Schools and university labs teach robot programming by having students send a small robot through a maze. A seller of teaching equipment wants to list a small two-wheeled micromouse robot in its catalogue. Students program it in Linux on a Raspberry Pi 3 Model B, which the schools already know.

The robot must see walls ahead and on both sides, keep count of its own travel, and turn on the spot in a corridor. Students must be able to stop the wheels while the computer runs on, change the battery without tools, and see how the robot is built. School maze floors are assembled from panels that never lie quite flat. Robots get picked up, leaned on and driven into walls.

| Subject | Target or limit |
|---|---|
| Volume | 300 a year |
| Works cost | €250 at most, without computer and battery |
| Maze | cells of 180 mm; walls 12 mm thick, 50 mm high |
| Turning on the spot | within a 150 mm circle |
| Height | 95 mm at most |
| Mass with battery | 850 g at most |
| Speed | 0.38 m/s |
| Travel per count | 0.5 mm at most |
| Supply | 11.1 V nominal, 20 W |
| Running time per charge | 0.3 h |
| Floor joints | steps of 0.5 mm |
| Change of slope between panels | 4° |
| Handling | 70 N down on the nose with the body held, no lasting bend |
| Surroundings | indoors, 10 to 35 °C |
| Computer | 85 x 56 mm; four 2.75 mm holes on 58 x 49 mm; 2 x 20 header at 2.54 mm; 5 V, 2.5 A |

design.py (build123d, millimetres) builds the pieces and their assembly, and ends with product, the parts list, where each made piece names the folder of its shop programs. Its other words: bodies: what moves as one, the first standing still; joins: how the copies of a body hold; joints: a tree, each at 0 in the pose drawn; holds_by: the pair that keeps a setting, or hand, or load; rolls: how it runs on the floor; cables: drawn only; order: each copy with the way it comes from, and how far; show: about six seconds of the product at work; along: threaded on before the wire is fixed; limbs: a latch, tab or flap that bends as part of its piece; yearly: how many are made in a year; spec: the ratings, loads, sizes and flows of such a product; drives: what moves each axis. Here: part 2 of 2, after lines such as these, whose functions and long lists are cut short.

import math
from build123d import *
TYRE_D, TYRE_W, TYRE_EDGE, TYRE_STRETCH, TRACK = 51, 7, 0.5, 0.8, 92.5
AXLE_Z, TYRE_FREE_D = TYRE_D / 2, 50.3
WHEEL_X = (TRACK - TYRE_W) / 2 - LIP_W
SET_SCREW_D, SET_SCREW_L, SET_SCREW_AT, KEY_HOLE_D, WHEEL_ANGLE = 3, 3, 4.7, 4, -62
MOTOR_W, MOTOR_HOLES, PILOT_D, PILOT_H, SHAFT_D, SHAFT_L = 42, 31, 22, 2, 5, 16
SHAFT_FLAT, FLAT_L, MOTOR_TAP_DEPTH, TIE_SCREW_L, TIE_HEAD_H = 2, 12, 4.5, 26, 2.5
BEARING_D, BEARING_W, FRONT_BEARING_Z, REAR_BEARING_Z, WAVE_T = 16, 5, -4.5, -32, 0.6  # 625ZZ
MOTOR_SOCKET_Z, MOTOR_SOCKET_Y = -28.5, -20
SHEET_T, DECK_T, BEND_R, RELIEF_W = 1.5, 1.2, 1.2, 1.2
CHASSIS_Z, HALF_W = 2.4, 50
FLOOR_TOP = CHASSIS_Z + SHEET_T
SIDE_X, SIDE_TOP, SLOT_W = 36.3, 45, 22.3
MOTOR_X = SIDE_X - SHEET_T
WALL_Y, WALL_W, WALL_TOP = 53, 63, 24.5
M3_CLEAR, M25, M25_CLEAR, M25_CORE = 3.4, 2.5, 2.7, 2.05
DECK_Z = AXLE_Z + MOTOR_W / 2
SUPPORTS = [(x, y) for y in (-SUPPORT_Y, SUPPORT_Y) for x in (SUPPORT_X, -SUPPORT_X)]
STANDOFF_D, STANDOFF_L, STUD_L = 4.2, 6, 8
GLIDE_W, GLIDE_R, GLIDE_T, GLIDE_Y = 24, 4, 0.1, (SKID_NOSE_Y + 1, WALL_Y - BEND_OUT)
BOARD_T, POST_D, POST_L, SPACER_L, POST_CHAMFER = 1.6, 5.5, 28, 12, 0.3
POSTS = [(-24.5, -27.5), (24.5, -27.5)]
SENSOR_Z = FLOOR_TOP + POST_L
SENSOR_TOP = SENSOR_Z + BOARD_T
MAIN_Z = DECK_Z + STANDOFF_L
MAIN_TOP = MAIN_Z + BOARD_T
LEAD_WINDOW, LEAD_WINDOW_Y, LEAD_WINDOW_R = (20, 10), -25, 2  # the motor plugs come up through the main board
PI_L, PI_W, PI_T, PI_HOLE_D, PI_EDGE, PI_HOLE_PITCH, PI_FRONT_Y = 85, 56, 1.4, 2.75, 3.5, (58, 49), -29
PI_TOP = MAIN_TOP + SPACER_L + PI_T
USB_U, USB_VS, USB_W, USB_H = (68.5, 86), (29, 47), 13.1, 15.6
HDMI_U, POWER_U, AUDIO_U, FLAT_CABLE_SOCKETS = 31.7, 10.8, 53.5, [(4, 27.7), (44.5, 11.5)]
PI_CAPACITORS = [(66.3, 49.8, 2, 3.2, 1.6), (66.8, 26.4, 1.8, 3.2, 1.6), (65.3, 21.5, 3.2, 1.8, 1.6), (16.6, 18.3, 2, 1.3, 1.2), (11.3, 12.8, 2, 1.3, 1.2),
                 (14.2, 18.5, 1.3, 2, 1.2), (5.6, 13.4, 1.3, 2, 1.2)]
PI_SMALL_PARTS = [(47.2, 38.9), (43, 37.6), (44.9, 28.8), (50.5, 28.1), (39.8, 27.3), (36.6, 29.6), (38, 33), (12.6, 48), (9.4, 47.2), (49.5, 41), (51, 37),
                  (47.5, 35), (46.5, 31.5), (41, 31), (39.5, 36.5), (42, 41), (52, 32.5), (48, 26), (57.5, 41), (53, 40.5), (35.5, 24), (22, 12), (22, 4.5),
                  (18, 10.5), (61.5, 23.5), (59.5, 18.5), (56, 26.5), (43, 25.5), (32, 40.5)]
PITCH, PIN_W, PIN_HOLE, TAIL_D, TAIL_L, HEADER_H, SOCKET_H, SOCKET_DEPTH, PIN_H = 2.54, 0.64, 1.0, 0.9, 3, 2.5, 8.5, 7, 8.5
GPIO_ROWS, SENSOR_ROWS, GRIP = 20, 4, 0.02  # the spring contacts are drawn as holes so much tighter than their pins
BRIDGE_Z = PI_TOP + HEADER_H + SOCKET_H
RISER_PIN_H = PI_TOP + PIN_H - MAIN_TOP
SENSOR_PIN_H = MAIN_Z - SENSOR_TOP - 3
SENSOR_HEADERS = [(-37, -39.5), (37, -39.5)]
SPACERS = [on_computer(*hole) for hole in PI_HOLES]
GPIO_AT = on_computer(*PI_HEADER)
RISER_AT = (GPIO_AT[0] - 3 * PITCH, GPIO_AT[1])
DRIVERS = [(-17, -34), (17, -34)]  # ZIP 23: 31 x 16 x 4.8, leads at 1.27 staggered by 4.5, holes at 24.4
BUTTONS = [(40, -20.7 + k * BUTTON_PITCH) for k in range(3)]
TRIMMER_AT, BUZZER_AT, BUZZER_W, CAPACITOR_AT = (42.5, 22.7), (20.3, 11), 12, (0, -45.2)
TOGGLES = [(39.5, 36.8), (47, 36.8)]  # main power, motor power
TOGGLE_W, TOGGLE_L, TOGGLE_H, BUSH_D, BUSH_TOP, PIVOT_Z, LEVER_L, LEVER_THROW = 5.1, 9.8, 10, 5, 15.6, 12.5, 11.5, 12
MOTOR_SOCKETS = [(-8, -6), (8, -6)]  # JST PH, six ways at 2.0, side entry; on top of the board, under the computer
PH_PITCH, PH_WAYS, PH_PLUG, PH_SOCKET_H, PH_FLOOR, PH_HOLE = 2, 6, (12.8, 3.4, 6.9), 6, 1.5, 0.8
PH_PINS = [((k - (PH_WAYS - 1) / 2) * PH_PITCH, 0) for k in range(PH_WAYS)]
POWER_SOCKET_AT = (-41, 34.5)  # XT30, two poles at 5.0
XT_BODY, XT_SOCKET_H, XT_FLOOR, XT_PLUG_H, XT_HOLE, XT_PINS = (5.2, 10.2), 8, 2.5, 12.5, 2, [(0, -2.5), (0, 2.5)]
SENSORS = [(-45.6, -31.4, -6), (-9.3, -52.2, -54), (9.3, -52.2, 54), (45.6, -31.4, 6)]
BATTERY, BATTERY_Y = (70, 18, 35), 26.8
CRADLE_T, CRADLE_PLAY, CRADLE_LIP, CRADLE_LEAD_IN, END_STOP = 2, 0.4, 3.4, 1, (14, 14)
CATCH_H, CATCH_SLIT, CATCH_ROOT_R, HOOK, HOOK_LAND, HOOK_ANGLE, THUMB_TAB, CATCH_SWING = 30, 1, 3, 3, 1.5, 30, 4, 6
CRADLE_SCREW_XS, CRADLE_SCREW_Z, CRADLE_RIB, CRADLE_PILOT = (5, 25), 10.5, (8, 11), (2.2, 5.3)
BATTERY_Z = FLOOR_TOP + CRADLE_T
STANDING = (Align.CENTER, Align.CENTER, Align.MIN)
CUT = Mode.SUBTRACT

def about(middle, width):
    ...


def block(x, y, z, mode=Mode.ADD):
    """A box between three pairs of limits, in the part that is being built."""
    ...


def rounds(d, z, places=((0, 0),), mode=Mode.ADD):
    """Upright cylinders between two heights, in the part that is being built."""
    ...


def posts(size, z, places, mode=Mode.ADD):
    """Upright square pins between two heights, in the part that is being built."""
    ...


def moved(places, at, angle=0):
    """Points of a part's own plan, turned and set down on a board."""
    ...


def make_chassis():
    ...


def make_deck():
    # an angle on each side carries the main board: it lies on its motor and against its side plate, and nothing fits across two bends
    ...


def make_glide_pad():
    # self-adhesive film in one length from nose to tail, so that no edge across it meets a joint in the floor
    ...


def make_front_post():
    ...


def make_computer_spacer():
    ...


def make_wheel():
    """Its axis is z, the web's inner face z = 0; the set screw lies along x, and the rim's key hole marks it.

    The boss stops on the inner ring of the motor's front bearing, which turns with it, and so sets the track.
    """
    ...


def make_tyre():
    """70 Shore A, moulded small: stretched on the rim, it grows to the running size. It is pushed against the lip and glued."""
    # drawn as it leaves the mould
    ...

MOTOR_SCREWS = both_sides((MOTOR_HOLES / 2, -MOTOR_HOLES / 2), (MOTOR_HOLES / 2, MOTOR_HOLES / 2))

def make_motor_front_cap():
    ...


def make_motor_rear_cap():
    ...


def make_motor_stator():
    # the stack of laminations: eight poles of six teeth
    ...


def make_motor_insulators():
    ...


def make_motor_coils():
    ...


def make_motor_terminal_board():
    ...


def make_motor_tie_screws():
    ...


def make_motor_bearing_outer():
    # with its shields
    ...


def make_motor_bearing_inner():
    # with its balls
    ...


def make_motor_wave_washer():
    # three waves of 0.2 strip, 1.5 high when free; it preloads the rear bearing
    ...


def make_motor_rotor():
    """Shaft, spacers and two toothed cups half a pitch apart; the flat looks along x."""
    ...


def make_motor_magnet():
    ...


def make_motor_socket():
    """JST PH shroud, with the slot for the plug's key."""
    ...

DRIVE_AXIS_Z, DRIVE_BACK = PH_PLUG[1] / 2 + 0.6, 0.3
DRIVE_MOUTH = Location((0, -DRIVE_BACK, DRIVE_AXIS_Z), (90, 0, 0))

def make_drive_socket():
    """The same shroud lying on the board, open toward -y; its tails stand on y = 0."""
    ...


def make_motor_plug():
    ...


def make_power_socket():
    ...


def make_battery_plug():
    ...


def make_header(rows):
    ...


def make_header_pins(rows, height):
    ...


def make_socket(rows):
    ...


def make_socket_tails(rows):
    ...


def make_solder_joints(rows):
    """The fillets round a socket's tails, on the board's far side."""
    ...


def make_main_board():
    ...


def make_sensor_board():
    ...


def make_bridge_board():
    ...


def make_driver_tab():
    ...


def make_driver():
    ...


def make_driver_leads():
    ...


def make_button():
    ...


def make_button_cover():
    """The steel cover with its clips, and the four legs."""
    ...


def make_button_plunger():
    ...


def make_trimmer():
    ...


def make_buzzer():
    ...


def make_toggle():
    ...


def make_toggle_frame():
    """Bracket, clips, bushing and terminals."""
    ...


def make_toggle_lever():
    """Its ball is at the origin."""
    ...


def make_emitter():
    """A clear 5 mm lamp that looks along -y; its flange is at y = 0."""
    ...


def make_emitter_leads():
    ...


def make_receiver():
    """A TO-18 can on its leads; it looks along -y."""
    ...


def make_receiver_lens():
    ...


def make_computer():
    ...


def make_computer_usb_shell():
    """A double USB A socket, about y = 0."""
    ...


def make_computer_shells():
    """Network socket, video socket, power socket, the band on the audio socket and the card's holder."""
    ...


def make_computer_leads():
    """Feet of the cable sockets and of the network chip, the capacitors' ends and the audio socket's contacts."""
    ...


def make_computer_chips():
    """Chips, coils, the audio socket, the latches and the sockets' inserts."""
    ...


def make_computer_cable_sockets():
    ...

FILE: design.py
def make_computer_tape():
    """Film over the two unused cable sockets."""
    with BuildPart() as tape:
        posts((1.6, 15), (5.5, 5.6), FLAT_CABLE_SOCKETS)
    return tape.part


def make_computer_capacitors():
    with BuildPart() as parts:
        for u, v, long, wide, high in PI_CAPACITORS:
            block(about(u, long), about(v, wide), (0, high))
        posts((1.2, 0.7), (0, 0.5), PI_SMALL_PARTS[::2])
        posts((0.7, 1.2), (0, 0.5), PI_SMALL_PARTS[1::2])
    return parts.part


def make_memory_card():
    # microSD, 11 x 15; the drivers stand before it, so it is changed with the computer lifted off
    with BuildPart() as card:
        block((-2, 13), about(PI_W / 2, 11), (-PI_T - 1.1, -PI_T - 0.3))
    return card.part


# ================================================================ battery
def make_battery():
    with BuildPart() as pack:
        Box(*BATTERY, align=(Align.CENTER, Align.MIN, Align.MIN))
        fillet(pack.edges(), 1.5)
    return pack.part


def cradle_wall_sketch(face, inward):
    """A wall seen from the left; its lip leans over the pack at 45 degrees."""
    eave, outside, tip = CRADLE_T + BATTERY[2] - CRADLE_PLAY, face - inward * CRADLE_T, face + inward * CRADLE_LIP
    top = eave + CRADLE_LIP + CRADLE_T / 2
    with BuildSketch() as wall:
        Polygon([(outside, 0), (face, 0), (face, eave), (tip, eave + CRADLE_LIP), (tip, top), (outside, top)][::inward], align=None)
    return wall.sketch


def cradle_catch_sketch(end, back):
    """Seen from above: the arm, and the hook with its ramp and thumb tab."""
    crest, ramp = BATTERY[1] - HOOK, (HOOK + CRADLE_PLAY) / math.tan(math.radians(HOOK_ANGLE))
    foot = -end - HOOK_LAND - ramp
    with BuildSketch() as catch:
        Polygon((0, back), (0, back + CRADLE_T), (foot - THUMB_TAB, back + CRADLE_T), (foot - THUMB_TAB, back), (foot, back),
                (-end - HOOK_LAND, crest), (-end, crest), (-end, back), align=None)
    return catch.sketch


def make_battery_cradle():
    """From the chassis's floor, under the middle of the pack's front face.

    The pack slides in from the right, leads last, and bends the catch aside with about 8 N, until it meets the end stop and the hook falls in behind it.
    To take it out, a thumb draws the tab rearward and a finger pushes the pack's left end.
    """
    end, front, back = BATTERY[0] / 2 + CRADLE_PLAY, -CRADLE_PLAY, BATTERY[1] + CRADLE_PLAY
    wall, (rib_w, rib_h), (pilot_d, pilot_l) = WALL_Y - SHEET_T - BATTERY_Y, CRADLE_RIB, CRADLE_PILOT
    with BuildPart() as cradle:
        block((-end, WALL_W / 2), (front, BATTERY[1] - HOOK - CATCH_SLIT), (0, CRADLE_T))
        chamfer(cradle.edges().group_by(Axis.X)[0].sort_by(Axis.Z)[-1], CRADLE_LEAD_IN)
        block((0, WALL_W / 2), (front, back), (0, CRADLE_T))
        block((0, end), (front, END_STOP[0]), (0, CRADLE_T))
        block((end, end + CRADLE_T), (front, END_STOP[0]), (0, END_STOP[1]))
        extrude(Plane.YZ.offset(-end) * cradle_wall_sketch(front, 1), 2 * end + CRADLE_T, dir=(1, 0, 0))
        with BuildSketch(Plane.XY.offset(CRADLE_T)):
            Polygon((-end, front), (-end, front - CRADLE_LEAD_IN), (2 * CRADLE_LEAD_IN - end, front), align=None)
        extrude(amount=BATTERY[2] - CRADLE_PLAY, mode=CUT)
        extrude(Plane.YZ * cradle_wall_sketch(back, -1), WALL_W / 2, dir=(1, 0, 0))
        extrude(cradle_catch_sketch(end, back), CATCH_H, dir=(0, 0, 1))
        fillet(cradle.edges().filter_by(Axis.Y).sort_by_distance((0, back + CRADLE_T / 2, CATCH_H))[0], CATCH_ROOT_R)
        # two ribs bear on the rear wall, clear of its bend, and take the screws
        for x in CRADLE_SCREW_XS:
            block(about(x, rib_w), (back, wall), (0, rib_h))
        chamfer(cradle.edges().group_by(Axis.Y)[-1].group_by(Axis.Z)[0], BEND_R)
        with Locations(Plane.XZ):
            rounds(pilot_d, (-wall, pilot_l - wall), [(x, CRADLE_SCREW_Z - FLOOR_TOP) for x in CRADLE_SCREW_XS], CUT)
    return cradle.part


# ================================================================ standard screws and clinch parts
def make_pan_screw(d, length):
    """ISO 7045; the head bears on z = 0."""
    head_d, head_h = {2.5: (5, 2.1), 3: (5.6, 2.4)}[d]
    with BuildPart() as screw:
        rounds(head_d, (0, head_h))
        fillet(screw.edges().sort_by(Axis.Z)[-1], head_h / 2)
        rounds(d, (-length, 0))
        chamfer(screw.edges().sort_by(Axis.Z)[0], 0.12 * d)
        for recess in ((d, 0.6), (0.6, d)):
            posts(recess, (head_h - 1.3, head_h), [(0, 0)], CUT)
    return screw.part


def make_tapping_screw():
    """Pan head, 2.9 x 6.5, for plastics; the head bears on z = 0."""
    with BuildPart() as screw:
        rounds(5.5, (0, 2.4))
        fillet(screw.edges().sort_by(Axis.Z)[-1], 1)
        rounds(2.9, (-4.2, 0))
        with Locations((0, 0, -6.5)):
            Cone(0.3, 1.45, 2.3, align=STANDING)
        for recess in ((2.9, 0.6), (0.6, 2.9)):
            posts(recess, (1.1, 2.4), [(0, 0)], CUT)
    return screw.part


def make_set_screw():
    """ISO 4026 M3 x 3."""
    with BuildPart() as screw:
        rounds(SET_SCREW_D, (-SET_SCREW_L, 0))
        chamfer(screw.edges().sort_by(Axis.Z)[0], 0.35)
        with BuildSketch():
            RegularPolygon(0.75, 6, major_radius=False)
        extrude(amount=-1.2, mode=CUT)
    return screw.part


def make_stud():
    with BuildPart() as stud:
        rounds(M25, (0, STUD_L))
        chamfer(stud.edges().sort_by(Axis.Z)[-1], 0.3)
    return stud.part


def make_standoff():
    with BuildPart() as standoff:
        rounds(STANDOFF_D, (0, STANDOFF_L))
        rounds(M25, (0, STANDOFF_L), mode=CUT)
    return standoff.part


# ================================================================ places; side 1 is the left, -1 the right
SIDES = (1, -1)
FLAT_WAY = (0, math.cos(math.radians(WHEEL_ANGLE)), math.sin(math.radians(WHEEL_ANGLE)))
HANGING = Rot(0, 180, 0)
MOTORS = [Location((s * MOTOR_X, 0, AXLE_Z), (0, s * 90, 0)) for s in SIDES]
MOTOR_MOUTH = Location((0, MOTOR_SOCKET_Y, MOTOR_SOCKET_Z), (90, 0, 0))
COMPUTER = Location((PI_W / 2, PI_FRONT_Y, PI_TOP), (0, 0, 90))
COMPUTER_HEADER = Pos(*GPIO_AT, PI_TOP)


def on_axle(side, x):
    """A frame that turns with a wheel: z points outward, x to the set screw."""
    return Location(Plane((side * x, 0, AXLE_Z), x_dir=FLAT_WAY, z_dir=(side, 0, 0)))


def on_side_plate(side, x, y, z):
    return Location((side * x, y, z), (0, side * 90, 0))


if __name__ == "__main__":
    wheel, tyre, set_screw, deck, tapping_screw = make_wheel(), make_tyre(), make_set_screw(), make_deck(), make_tapping_screw()
    post, spacer, stud, standoff = make_front_post(), make_computer_spacer(), make_stud(), make_standoff()
    lower_screw, upper_screw, short_screw, long_screw = make_pan_screw(3, 5), make_pan_screw(3, 6), make_pan_screw(M25, 6), make_pan_screw(M25, 8)
    front_cap, stator, rear_cap, rotor, magnet = make_motor_front_cap(), make_motor_stator(), make_motor_rear_cap(), make_motor_rotor(), make_motor_magnet()
    insulators, coils, terminals, tie_screws = make_motor_insulators(), make_motor_coils(), make_motor_terminal_board(), make_motor_tie_screws()
    outer_ring, inner_ring, wave_washer = make_motor_bearing_outer(), make_motor_bearing_inner(), make_motor_wave_washer()
    motor_socket, board_socket, plug = make_motor_socket(), make_drive_socket(), make_motor_plug()
    driver, driver_tab, driver_leads = make_driver(), make_driver_tab(), make_driver_leads()
    button, button_cover, plunger = make_button(), make_button_cover(), make_button_plunger()
    toggle, toggle_frame, lever = make_toggle(), make_toggle_frame(), make_toggle_lever()
    emitter, emitter_leads, receiver, lens = make_emitter(), make_emitter_leads(), make_receiver(), make_receiver_lens()
    small_header, small_pins = make_header(SENSOR_ROWS), make_header_pins(SENSOR_ROWS, SENSOR_PIN_H)
    small_socket, small_tails = make_socket(SENSOR_ROWS), make_socket_tails(SENSOR_ROWS)
    long_socket, long_tails, usb_shell = make_socket(GPIO_ROWS), make_socket_tails(GPIO_ROWS), make_computer_usb_shell()
    small_joints, long_joints = make_solder_joints(SENSOR_ROWS), make_solder_joints(GPIO_ROWS)
    above = [Location((x, y, SENSOR_TOP), (0, 0, aim)) for x, y, aim in SENSORS]
    below = [Location((x, y, SENSOR_Z), (0, 0, aim)) * HANGING for x, y, aim in SENSORS]
    bearings, screw_ys = (FRONT_BEARING_Z, REAR_BEARING_Z), about(0, MOTOR_HOLES)

    assembly = Compound(children=[
        Pos(0, 0, CHASSIS_Z) * make_chassis(),  # Chassis-1
        *[Location((0, 0, DECK_Z), (0, 0, turn)) * deck for turn in (0, 180)],  # Deck
        Location((0, sum(GLIDE_Y) / 2, CHASSIS_Z - GLIDE_T), (0, 0, 90)) * make_glide_pad(),  # Glide pad-1
        *[Pos(*at, CHASSIS_Z) * stud for at in POSTS],  # Clinch stud
        *[Pos(*at, DECK_Z) * standoff for at in SUPPORTS],  # Clinch standoff
        *[place * front_cap for place in MOTORS],  # Motor front cap
        *[place * stator for place in MOTORS],  # Motor stator
        *[place * rear_cap for place in MOTORS],  # Motor rear cap
        *[place * insulators for place in MOTORS],  # Motor insulators
        *[place * coils for place in MOTORS],  # Motor coils
        *[place * terminals for place in MOTORS],  # Motor terminal board
        *[place * MOTOR_MOUTH * motor_socket for place in MOTORS],  # Motor socket
        *[place * tie_screws for place in MOTORS],  # Motor tie screws
        *[place * Pos(0, 0, REAR_BEARING_Z) * wave_washer for place in MOTORS],  # Motor wave washer
        *[place * Pos(0, 0, z) * outer_ring for z in bearings for place in MOTORS],  # Motor bearing outer ring
        *[on_axle(s, MOTOR_X + z) * inner_ring for z in bearings for s in SIDES],  # Motor bearing inner ring
        *[on_axle(s, MOTOR_X) * rotor for s in SIDES],  # Motor rotor
        *[on_axle(s, MOTOR_X) * magnet for s in SIDES],  # Motor magnet
        *[on_side_plate(s, SIDE_X, y, AXLE_Z - MOTOR_HOLES / 2) * lower_screw for y in screw_ys for s in SIDES],  # Lower motor screw
        *[on_side_plate(s, SIDE_X + DECK_T, y, AXLE_Z + MOTOR_HOLES / 2) * upper_screw for y in screw_ys for s in SIDES],  # Upper motor screw
        *[on_axle(s, WHEEL_X) * wheel for s in SIDES],  # Wheel
        *[on_axle(s, WHEEL_X + SET_SCREW_AT) * Location((SHAFT_FLAT + SET_SCREW_L, 0, 0), (0, 90, 0)) * set_screw for s in SIDES],  # Set screw
        *[on_axle(s, TRACK / 2) * tyre for s in SIDES],  # Tyre
        *[place * MOTOR_MOUTH * Pos(0, 0, PH_FLOOR) * plug for place in MOTORS],  # Motor plug
        *[Pos(*at, MAIN_TOP) * DRIVE_MOUTH * Pos(0, 0, PH_FLOOR) * plug for at in MOTOR_SOCKETS],  # Motor plug
        *[Pos(*at, FLOOR_TOP) * post for at in POSTS],  # Front post
        Pos(0, 0, SENSOR_Z) * make_sensor_board(),  # Sensor board-1
        *[Pos(*at, SENSOR_TOP) * long_screw for at in POSTS],  # Sensor board screw
        *[place * emitter for place in above],  # Emitter
        *[place * emitter_leads for place in above],  # Emitter leads
        *[place * receiver for place in below],  # Receiver
        *[place * lens for place in below],  # Receiver lens
        *[Pos(*at, SENSOR_TOP) * small_header for at in SENSOR_HEADERS],  # Sensor header
        *[Pos(*at, SENSOR_TOP) * small_pins for at in SENSOR_HEADERS],  # Sensor header pins
        Pos(0, 0, MAIN_Z) * make_main_board(),  # Main board-1
        *[Pos(*at, MAIN_TOP) * short_screw for at in SUPPORTS],  # Main board screw
        *[Pos(*at, MAIN_Z) * HANGING * small_socket for at in SENSOR_HEADERS],  # Sensor socket
        *[Pos(*at, MAIN_Z) * HANGING * small_tails for at in SENSOR_HEADERS],  # Sensor socket tails
        *[Pos(*at, MAIN_TOP) * small_joints for at in SENSOR_HEADERS],  # Sensor socket solder
        *[Pos(*at, MAIN_TOP) * board_socket for at in MOTOR_SOCKETS],  # Drive socket
        Pos(*POWER_SOCKET_AT, MAIN_Z) * HANGING * make_power_socket(),  # Power socket-1
        *[Pos(*at, MAIN_TOP) * driver for at in DRIVERS],  # Driver
        *[Pos(*at, MAIN_TOP) * driver_tab for at in DRIVERS],  # Driver tab
        *[Pos(*at, MAIN_TOP) * driver_leads for at in DRIVERS],  # Driver leads
        *[Pos(*at, MAIN_TOP) * button for at in BUTTONS],  # Button
        *[Pos(*at, MAIN_TOP) * button_cover for at in BUTTONS],  # Button cover
        *[Pos(*at, MAIN_TOP) * plunger for at in BUTTONS],  # Button plunger
        Pos(*TRIMMER_AT, MAIN_TOP) * make_trimmer(),  # Trimmer-1
        Pos(*BUZZER_AT, MAIN_TOP) * make_buzzer(),  # Buzzer-1
        *[Pos(*at, MAIN_TOP) * toggle for at in TOGGLES],  # Toggle switch
        *[Pos(*at, MAIN_TOP) * toggle_frame for at in TOGGLES],  # Toggle frame
        *[Location((*at, MAIN_TOP + PIVOT_Z), (LEVER_THROW, 0, 0)) * lever for at in TOGGLES],  # Toggle lever
        Pos(*RISER_AT, MAIN_TOP) * make_header(GPIO_ROWS),  # Riser header-1
        Pos(*RISER_AT, MAIN_TOP) * make_header_pins(GPIO_ROWS, RISER_PIN_H),  # Riser header pins-1
        *[Pos(*at, MAIN_TOP) * spacer for at in SPACERS],  # Computer spacer
        *[Pos(*at, MAIN_Z) * HANGING * long_screw for at in SPACERS],  # Spacer screw
        COMPUTER * make_computer(),  # Computer-1
        *[COMPUTER * Pos(0, v) * usb_shell for v in USB_VS],  # Computer USB shell
        COMPUTER * make_computer_shells(),  # Computer shells-1
        COMPUTER * make_computer_chips(),  # Computer chips-1
        COMPUTER * make_computer_leads(),  # Computer leads-1
        COMPUTER * make_computer_capacitors(),  # Computer capacitors-1
        COMPUTER * make_computer_cable_sockets(),  # Computer cable sockets-1
        COMPUTER * make_computer_tape(),  # Computer tape-1
        COMPUTER_HEADER * make_header(GPIO_ROWS),  # Computer header-1
        COMPUTER_HEADER * make_header_pins(GPIO_ROWS, PIN_H),  # Computer header pins-1
        COMPUTER * make_memory_card(),  # Memory card-1
        *[Pos(*at, PI_TOP) * short_screw for at in SPACERS],  # Computer screw
        Pos(0, 0, BRIDGE_Z) * make_bridge_board(),  # Bridge board-1
        *[Pos(*at, BRIDGE_Z) * HANGING * long_socket for at in (GPIO_AT, RISER_AT)],  # Bridge socket
        *[Pos(*at, BRIDGE_Z) * HANGING * long_tails for at in (GPIO_AT, RISER_AT)],  # Bridge socket tails
        *[Pos(*at, BRIDGE_Z + BOARD_T) * long_joints for at in (GPIO_AT, RISER_AT)],  # Bridge socket solder
        Pos(0, BATTERY_Y, FLOOR_TOP) * make_battery_cradle(),  # Battery cradle-1
        *[Location((x, WALL_Y, CRADLE_SCREW_Z), (-90, 0, 0)) * tapping_screw for x in CRADLE_SCREW_XS],  # Cradle screw
        Pos(0, BATTERY_Y, BATTERY_Z) * make_battery(),  # Battery-1
        Pos(*POWER_SOCKET_AT, MAIN_Z) * HANGING * Pos(0, 0, XT_FLOOR) * make_battery_plug(),  # Battery plug-1
    ])


# ================================================================ the product
def unit(name, parts):
    """The pieces of one bought unit: piece -> (finish, grams)."""
    return {piece: {"bought": name, "finish": finish, "grams": grams} for piece, (finish, grams) in parts.items()}


def copies(piece, *numbers):
    return [f"{piece}-{n}" for n in numbers]


def of(pieces, *numbers):
    return [f"{piece}-{n}" for n in numbers for piece in pieces]


def put(names, way=None, travel=20):
    return {"put": names, "from": list(way), "travel": travel} if way else {"put": names}


def joined(piece, numbers, to, how):
    return [[name, to, how] for name in copies(piece, *numbers)]


MOTOR = unit("stepper motor NEMA 17, 42 x 34, unipolar, 1.8 deg, 1 A, 0.17 N m", {
    "Motor front cap": ("aluminium", 20), "Motor stator": ("blackened steel", 84), "Motor rear cap": ("aluminium", 19),
    "Motor insulators": ("white plastic", 2), "Motor coils": ("copper", 30), "Motor terminal board": ("green plastic", 0.5),
    "Motor socket": ("white plastic", 0.5), "Motor tie screws": ("zinc steel", 6), "Motor wave washer": ("blackened steel", 0.08),
    "Motor rotor": ("stainless steel", 40), "Motor magnet": ("nickel", 4), "Motor bearing outer ring": ("stainless steel", 3),
    "Motor bearing inner ring": ("stainless steel", 1.5)})
MOTOR["Motor wave washer"]["flexible"] = True
MOTOR["Motor front cap"]["threads"] = [{"male": False, "d": 3, "pitch": 0.5, "from": [x, y, 0], "to": [x, y, -MOTOR_TAP_DEPTH - 1]} for x, y in MOTOR_SCREWS]
PI = unit("Raspberry Pi 3 Model B computer, 5 V 2.5 A", {
    "Computer": ("#1f8a4c plastic", 16), "Computer USB shell": ("nickel", 4), "Computer shells": ("nickel", 9), "Computer chips": ("#26262a plastic", 7),
    "Computer capacitors": ("#c9ab84 plastic", 0.4), "Computer cable sockets": ("#f1eddf plastic", 0.8), "Computer tape": ("#e2b81e plastic", 0.02),
    "Computer leads": ("tin", 0.2), "Computer header": ("black plastic", 0.8), "Computer header pins": ("gold", 1.6)})
DRIVER = unit("stepper driver SLA7070MRT, 42 V 1 A, ZIP 23", {"Driver": ("#2c2c2f plastic", 3), "Driver tab": ("aluminium", 2), "Driver leads": ("tin", 0.7)})
BUTTON = unit("tactile switch 6 x 6, 12 V 50 mA", {"Button": ("black plastic", 0.15), "Button cover": ("nickel", 0.1), "Button plunger": ("#f3eed6 plastic", 0.03)})
TOGGLE = unit("toggle switch, sub-miniature, on-on, 28 V 3 A", {"Toggle switch": ("#b3202a plastic", 0.8), "Toggle frame": ("nickel", 1.4), "Toggle lever": ("chrome", 0.5)})
EMITTER = unit("red LED 5 mm, clear, 2 V 30 mA", {"Emitter": ("clear", 0.2), "Emitter leads": ("tin", 0.05)})
RECEIVER = unit("phototransistor ST-1KL3A, TO-18", {"Receiver": ("nickel", 0.35), "Receiver lens": ("#8a5a1e plastic", 0.03)})
SENSOR_HEADER = unit("pin header 2 x 4, 2.54, long pins, 3 A", {"Sensor header": ("black plastic", 0.2), "Sensor header pins": ("gold", 0.5)})
SENSOR_SOCKET = unit("pin socket 2 x 4, 2.54, 3 A", {"Sensor socket": ("#2c2c2f plastic", 0.5), "Sensor socket tails": ("tin", 0.1)})
RISER = unit("pin header 2 x 20, 2.54, long pins, 3 A", {"Riser header": ("black plastic", 0.8), "Riser header pins": ("gold", 3.4)})
BRIDGE_SOCKET = unit("pin socket 2 x 20, 2.54, 3 A", {"Bridge socket": ("black plastic", 2.4), "Bridge socket tails": ("tin", 0.5)})

UP, DOWN, AHEAD, BEHIND = (0, 0, 1), (0, 0, -1), (0, -1, 0), (0, 1, 0)
WHEELS = {"left wheel": (1, 1), "right wheel": (2, -1)}  # number of its copies, side
LEVERS = {"main switch": 1, "motor switch": 2}
LEAD_D, LEAD_GAP = 1.4, 0.1
PLUG_END = PH_FLOOR + PH_PLUG[2]
LEAD_COLOURS = {1: ("red", "yellow", "orange", "white", "blue", "black"), -1: ("orange", "white", "yellow", "red", "blue", "black")}
# each wire of the left harness, from the lowest at the motor: down into its slack loop, the loop's foot, up again, and under the notch
LEAD_LOOPS = [[(9, -35.5, 15.5), (15.5, -37.5, 11), (24.5, -33, 16), (16.5, -29.5, 29.5)],
              [(7, -36, 16.5), (13.5, -40.5, 9.5), (22.5, -36.5, 14), (15.5, -23.5, 31)],
              [(5.5, -43, 21.5), (14, -44, 16.5), (23, -33.5, 22.5), (14.5, -26, 31.5)],
              [(4, -44, 22), (14, -44.5, 14.5), (23.5, -38.5, 21), (13, -27.5, 28.5)],
              [(5.5, -46, 22), (15, -46, 14.5), (24, -41.5, 22.5), (10, -29, 30.5)],
              [(2.5, -42.5, 22), (14, -45, 13), (25.5, -38.5, 23), (10, -29, 28.5)]]


def motor_lead(side, k):
    """Wire k of a harness: out of the motor, a slack loop under the sensor board, up through its notch and the main board's window, and back to the plug."""
    pin, (socket_x, socket_y) = PH_PINS[k][0], MOTOR_SOCKETS[1]
    lane = (PH_WAYS - k - 0.5) * (LEAD_D + LEAD_GAP)
    way = [(MOTOR_X + MOTOR_SOCKET_Z, MOTOR_SOCKET_Y - PLUG_END, AXLE_Z + pin), *LEAD_LOOPS[k],
           (lane, LEAD_WINDOW_Y - 2, DECK_Z), (lane, LEAD_WINDOW_Y, MAIN_TOP - 1),
           (socket_x - pin, socket_y - DRIVE_BACK - PLUG_END, MAIN_TOP + DRIVE_AXIS_Z)]
    way = [Vector(side * x, y, z) for x, y, z in way]
    steps = [(b - a).normalized() for a, b in zip(way, way[1:-2])]
    headings = [AHEAD, *[(a + b).normalized() for a, b in zip(steps, steps[1:])], UP, Vector(0, 1, 1).normalized(), BEHIND]
    return {"d": LEAD_D, "finish": f"{LEAD_COLOURS[side][k]} plastic", "through": [["frame", list(at), list(heading)] for at, heading in zip(way, headings)]}


def drive_plug_path(n):
    """From its socket outward: forward, up and across to the window, down through it, and out between the boards."""
    (x, y), out, lift = MOTOR_SOCKETS[n - 1], PH_SOCKET_H - PH_FLOOR + 0.2, 6
    middle = y - DRIVE_BACK - PH_FLOOR - PH_PLUG[2] / 2 - out
    return {"put": [f"Motor plug-{n + 2}"], "path": [[0, -out, 0], [0, 0, lift], [-x, LEAD_WINDOW_Y - middle, 0], [0, 0, -lift - 10], [0, -45, 0]]}


def battery_lead(k, colour):
    x, y = moved(XT_PINS, POWER_SOCKET_AT)[k]
    return {"d": 1.8, "finish": f"{colour} rubber", "through": [
        ["frame", [-BATTERY[0] / 2, y, BATTERY_Z + 5], [-1, 0, 0]],
        ["frame", [x - 4, y, BATTERY_Z + 15], list(UP)],
        ["frame", [x, y, MAIN_Z - XT_FLOOR - XT_PLUG_H], list(UP)]]}


product = {
    "name": "Two-wheeled micromouse robot",
    "yearly": 300,
    "pieces": {
        "Chassis": {"folder": "chassis", "material": "aluminium 5052-H32", "finish": "aluminium"},
        "Deck": {"folder": "deck", "material": "aluminium 5052-H32", "finish": "aluminium"},
        "Wheel": {"folder": "wheel", "material": "aluminium 6061-T6", "finish": "aluminium"},
        "Tyre": {"folder": "tyre", "material": "rubber NR", "finish": "black rubber"},
        "Glide pad": {"folder": "glide_pad", "material": "PET", "finish": "white plastic"},
        "Front post": {"folder": "front_post", "material": "acetal (POM)", "finish": "white plastic"},
        "Computer spacer": {"folder": "computer_spacer", "material": "acetal (POM)", "finish": "white plastic"},
        "Battery cradle": {"folder": "battery_cradle", "material": "ABS", "finish": "#3c3d38 plastic"},
        "Main board": {"folder": "main_board", "material": "FR4", "finish": "black plastic"},
        "Sensor board": {"folder": "sensor_board", "material": "FR4", "finish": "black plastic"},
        "Bridge board": {"folder": "bridge_board", "material": "FR4", "finish": "black plastic"},
        "Clinch stud": {"bought": "STUD M2.5x8"},
        "Clinch standoff": {"bought": "STANDOFF M2.5x6"},
        # screws in metal go in with medium thread locker; steel screws in acetal are set to 0.15 N m, the computer's clear ones to 0.05, so that no spacer turns
        "Lower motor screw": {"bought": "ISO7045 M3x5"},
        "Upper motor screw": {"bought": "ISO7045 M3x6"},
        "Sensor board screw": {"bought": "ISO7045 M2.5x8"},
        "Main board screw": {"bought": "ISO7045 M2.5x6"},
        "Spacer screw": {"bought": "ISO7045 M2.5x8"},
        "Computer screw": {"bought": "ISO7045 M2.5x6", "material": "PC", "finish": "clear"},
        "Cradle screw": {"bought": "TAPPING 2.9x6.5"},
        "Set screw": {"bought": "ISO4026 M3x3"},
        **MOTOR, **PI, **DRIVER, **BUTTON, **TOGGLE, **EMITTER, **RECEIVER, **SENSOR_HEADER, **SENSOR_SOCKET, **RISER, **BRIDGE_SOCKET,
        "Trimmer": {"bought": "trimmer potentiometer 1k, 4 mm, 0.25 W", "finish": "nickel", "grams": 0.15},
        "Buzzer": {"bought": "piezo buzzer 12 x 12, 3 V", "finish": "#2c2c2f plastic", "grams": 0.5},
        "Drive socket": {"bought": "connector JST S6B-PH-K-S, 2 A", "finish": "white plastic", "grams": 0.4},
        "Motor plug": {"bought": "plug JST PHR-6, 2 A", "finish": "white plastic", "grams": 0.3},
        "Power socket": {"bought": "connector XT30UPB, 15 A", "finish": "#e8b81c plastic", "grams": 1},
        "Battery plug": {"bought": "plug XT30U, 15 A", "finish": "#e8b81c plastic", "grams": 1},
        "Sensor socket solder": {"bought": "solder SAC305, 8 joints", "finish": "tin", "grams": 0.04},
        "Bridge socket solder": {"bought": "solder SAC305, 40 joints", "finish": "tin", "grams": 0.2},
        "Memory card": {"bought": "microSD card 16 GB", "finish": "black plastic", "grams": 0.3},
        # it must be a pack with its own cut-off against deep discharge: the board has only a fuse and a warning lamp
        "Battery": {"bought": "lithium polymer battery 3S, protected pack, 11.1 V 1000 mAh", "finish": "#45463f plastic", "grams": 82},
    },
    "bodies": {
        "frame": ["Chassis-1"],
        **{name: of(("Wheel", "Tyre", "Set screw", "Motor rotor", "Motor magnet"), n) + copies("Motor bearing inner ring", n, n + 2) for name, (n, _) in WHEELS.items()},
        **{name: copies("Toggle lever", n) for name, n in LEVERS.items()},
    },
    "joins": [
        # by the film's self-adhesive back
        ["Glide pad-1", "Chassis-1", "glue"],
        # clinched: the sheet flows into an undercut below the head, and neither is drawn
        *joined("Clinch stud", (1, 2), "Chassis-1", "press"),
        *[join for n in (1, 2) for join in joined("Clinch standoff", (n, n + 2), f"Deck-{n}", "press")],
        # thin cyanoacrylate, wicked in between the degreased rim and the seated tyre: at 0.5 MPa the seat holds 12 N m
        *[[f"Tyre-{n}", f"Wheel-{n}", "glue"] for n in (1, 2)],
        # a button's legs are drawn in one with its cover, a toggle's terminals with its frame, a receiver's leads with its can
        *joined("Emitter leads", (1, 2, 3, 4), "Sensor board-1", "solder"),
        *joined("Receiver", (1, 2, 3, 4), "Sensor board-1", "solder"),
        *joined("Sensor header pins", (1, 2), "Sensor board-1", "solder"),
        *[[name, "Main board-1", "solder"] for name in of(("Sensor socket tails", "Sensor socket solder", "Drive socket", "Driver leads", "Toggle frame"), 1, 2)
          + copies("Button cover", 1, 2, 3) + of(("Power socket", "Trimmer", "Buzzer", "Riser header pins"), 1)],
        *[[name, "Bridge board-1", "solder"] for name in of(("Bridge socket tails", "Bridge socket solder"), 1, 2)],
        # contacts in their housings, as sold
        *[[f"Bridge socket tails-{n}", f"Bridge socket-{n}", "press"] for n in (1, 2)],
        ["Riser header pins-1", "Riser header-1", "press"],
        # no press fits: plugs, headers and card are held by spring contacts, and pull out by hand
        *[[f"Sensor header pins-{n}", f"Sensor socket-{n}", "press"] for n in (1, 2)],
        ["Computer header pins-1", "Bridge socket-1", "press"],
        ["Riser header pins-1", "Bridge socket-2", "press"],
        *[[f"Motor plug-{n}", f"Motor socket-{n}", "press"] for n in (1, 2)],
        *[[f"Motor plug-{n + 2}", f"Drive socket-{n}", "press"] for n in (1, 2)],
        ["Battery plug-1", "Power socket-1", "press"],
        ["Memory card-1", "Computer shells-1", "press"],
        ["Battery-1", "Battery cradle-1", "snap"],
    ],
    "joints": [
        *[{"name": name, "type": "hinge", "on": "frame", "moves": name, "at": [s * TRACK / 2, 0, AXLE_Z], "axis": [1, 0, 0]} for name, (_, s) in WHEELS.items()],
        # 0 is off; what holds a lever at either end is the over-centre spring inside its switch
        *[{"name": name, "type": "hinge", "on": "frame", "moves": name, "at": [*TOGGLES[n - 1], MAIN_TOP + PIVOT_Z], "axis": [-1, 0, 0],
           "range": [0, 2 * LEVER_THROW], "holds_by": of(("Toggle lever", "Toggle frame"), n)} for name, n in LEVERS.items()],
    ],
    "limbs": [{"name": "battery catch", "of": "Battery cradle-1", "box": [[-HALF_W, BATTERY[1] - HOOK - CATCH_SLIT / 2, -1], [-CATCH_ROOT_R, WALL_Y - BATTERY_Y, CATCH_H + 1]],
               "at": [-CATCH_ROOT_R, BATTERY_Y + BATTERY[1] + CRADLE_PLAY + CRADLE_T / 2, FLOOR_TOP], "axis": list(DOWN), "range": [0, CATCH_SWING]}],
    # direct drive, 400 half steps a turn; 950 pulses a second are 0.38 m/s
    "drives": [{"joint": name, "by": of(("Motor stator", "Motor rotor"), n), "rated": 0.1, "peak": 0.17, "speed": 900, "brake": False} for name, (n, _) in WHEELS.items()],
    "rolls": {"along": list(AHEAD), "wheels": [[name, f"Tyre-{n}"] for name, (n, _) in WHEELS.items()]},

    # Rails
    #   battery, 11.1 V (10 to 12.6), 2.7 A at most: red and black leads, XT30, 3.15 A fuse, polarity MOSFET, main toggle
    #   motor rail, 11.1 V, 1.3 A: from the battery rail through the motor toggle, which stops both drives while the computer runs on,
    #     and a soft-start MOSFET, which holds the inrush into the 330 uF to about 1 A
    #   5 V, 3 A: TPS5430 on thermal vias, with a polymer capacitor; to the computer through riser and bridge board, to the emitters through the sensor headers
    #   3.3 V, 40 mA: MCP1700 from the 5 V rail; drivers' logic, converter, receivers, buttons
    # Loads
    #   left motor, 1 A a phase: left SLA7070MRT (clock GPIO 12, direction 16, enable 5), six wires of 26 AWG, PH plugs
    #   right motor, 1 A a phase: right SLA7070MRT (clock GPIO 13, direction 6, enable 5), six wires of 26 AWG, PH plugs
    #   four emitters: MOSFETs on the sensor board (GPIO 27, 22, 4, 17); four receivers: MCP3204 on SPI 0; both through the sensor headers
    #   buttons GPIO 20, 26, 21; lamps GPIO 25, 24, 23, 18; buzzer GPIO 19. There are no brakes, encoders or fans.
    "cables": [*[motor_lead(s, k) for s in SIDES for k in range(PH_WAYS)], battery_lead(0, "black"), battery_lead(1, "red")],
    "order": [
        put(["Chassis-1"]),
        put(copies("Clinch stud", 1, 2), DOWN, 10),
        put(["Glide pad-1"], DOWN, 5),
        put(["Battery cradle-1"], UP, 25),
        put(copies("Cradle screw", 1, 2), BEHIND, 15),
        *[put(of(MOTOR, n) + of(("Motor bearing outer ring", "Motor bearing inner ring"), n + 2), UP, 45) for n, _ in WHEELS.values()],
        *[put(copies("Lower motor screw", n, n + 2), (s, 0, 0), 20) for n, s in WHEELS.values()],
        put(copies("Motor plug", 1, 2), AHEAD, 10),
        put(copies("Front post", 1, 2), UP, 45),
        {"group": "sensor board", "steps": [
            put(["Sensor board-1"]),
            *[put(of(RECEIVER, n), DOWN, 8) for n in (1, 2, 3, 4)],
            *[put(of(EMITTER, n), UP, 8) for n in (1, 2, 3, 4)],
            *[put(of(SENSOR_HEADER, n), UP, 8) for n in (1, 2)]]},
        put(["@sensor board"], UP, 30),
        put(copies("Sensor board screw", 1, 2), UP, 25),
        *[step for n, s in WHEELS.values() for step in (
            {"group": f"deck {n}", "steps": [put([f"Deck-{n}"]), put(copies("Clinch standoff", n, n + 2), DOWN, 18)]},
            put([f"@deck {n}"], (s, 0, 0), 45),
            put(copies("Upper motor screw", n, n + 2), (s, 0, 0), 20))],
        *[step for n, s in WHEELS.values() for step in (put([f"Wheel-{n}"], (s, 0, 0), 20), put([f"Set screw-{n}"], FLAT_WAY, 25), put([f"Tyre-{n}"], (s, 0, 0), 15))],
        {"group": "main board", "steps": [
            put(["Main board-1"]),
            *[put(of(BUTTON, n), UP, 8) for n in (1, 2, 3)],
            put(["Trimmer-1", "Buzzer-1", "Drive socket-1", "Drive socket-2"], UP, 8),
            *[put(of(part, n), UP, 10) for part in (DRIVER, TOGGLE) for n in (1, 2)],
            put(of(RISER, 1), UP, 10),
            *[put(of(SENSOR_SOCKET, n), DOWN, 10) for n in (1, 2)],
            put(copies("Sensor socket solder", 1, 2), UP, 5),
            put(["Power socket-1"], DOWN, 10),
            put(copies("Computer spacer", 1, 2, 3, 4), UP, 25),
            put(copies("Spacer screw", 1, 2, 3, 4), DOWN, 20)]},
        put(["@main board"], UP, 25),
        put(copies("Main board screw", 1, 2, 3, 4), UP, 30),
        # the harnesses' free ends wait under the window; with the board screwed down they are drawn up, and plugged in on its open top
        *[drive_plug_path(n) for n in (1, 2)],
        {"group": "computer", "steps": [put(of(PI, 1) + ["Computer USB shell-2"]), put(["Memory card-1"], AHEAD, 18)]},
        put(["@computer"], UP, 25),
        put(copies("Computer screw", 1, 2, 3, 4), UP, 25),
        {"group": "bridge board", "steps": [put(["Bridge board-1"]), *[put(of(BRIDGE_SOCKET, n), DOWN, 10) for n in (1, 2)],
                                            put(copies("Bridge socket solder", 1, 2), UP, 5)]},
        put(["@bridge board"], UP, 20),
        put(["Battery-1"], (-1, 0, 0), 90),
        put(["Battery plug-1"], DOWN, 10),
    ],
    "show": [
        {"move": {"main switch": 2 * LEVER_THROW}, "seconds": 0.4},
        {"move": {"motor switch": 2 * LEVER_THROW}, "seconds": 0.4},
        {"light": True, "seconds": 0.5},
        {"move": {"roll": 180}, "seconds": 2},
        {"move": {"roll": 0}, "seconds": 2},
    ],
    "spec": {"size": [102, 128, 84], "grams": 760, "volts": 11.1, "watts": 20, "run_hours": 0.3, "mates": [["Chassis-1", "NEMA 17"]]},
}
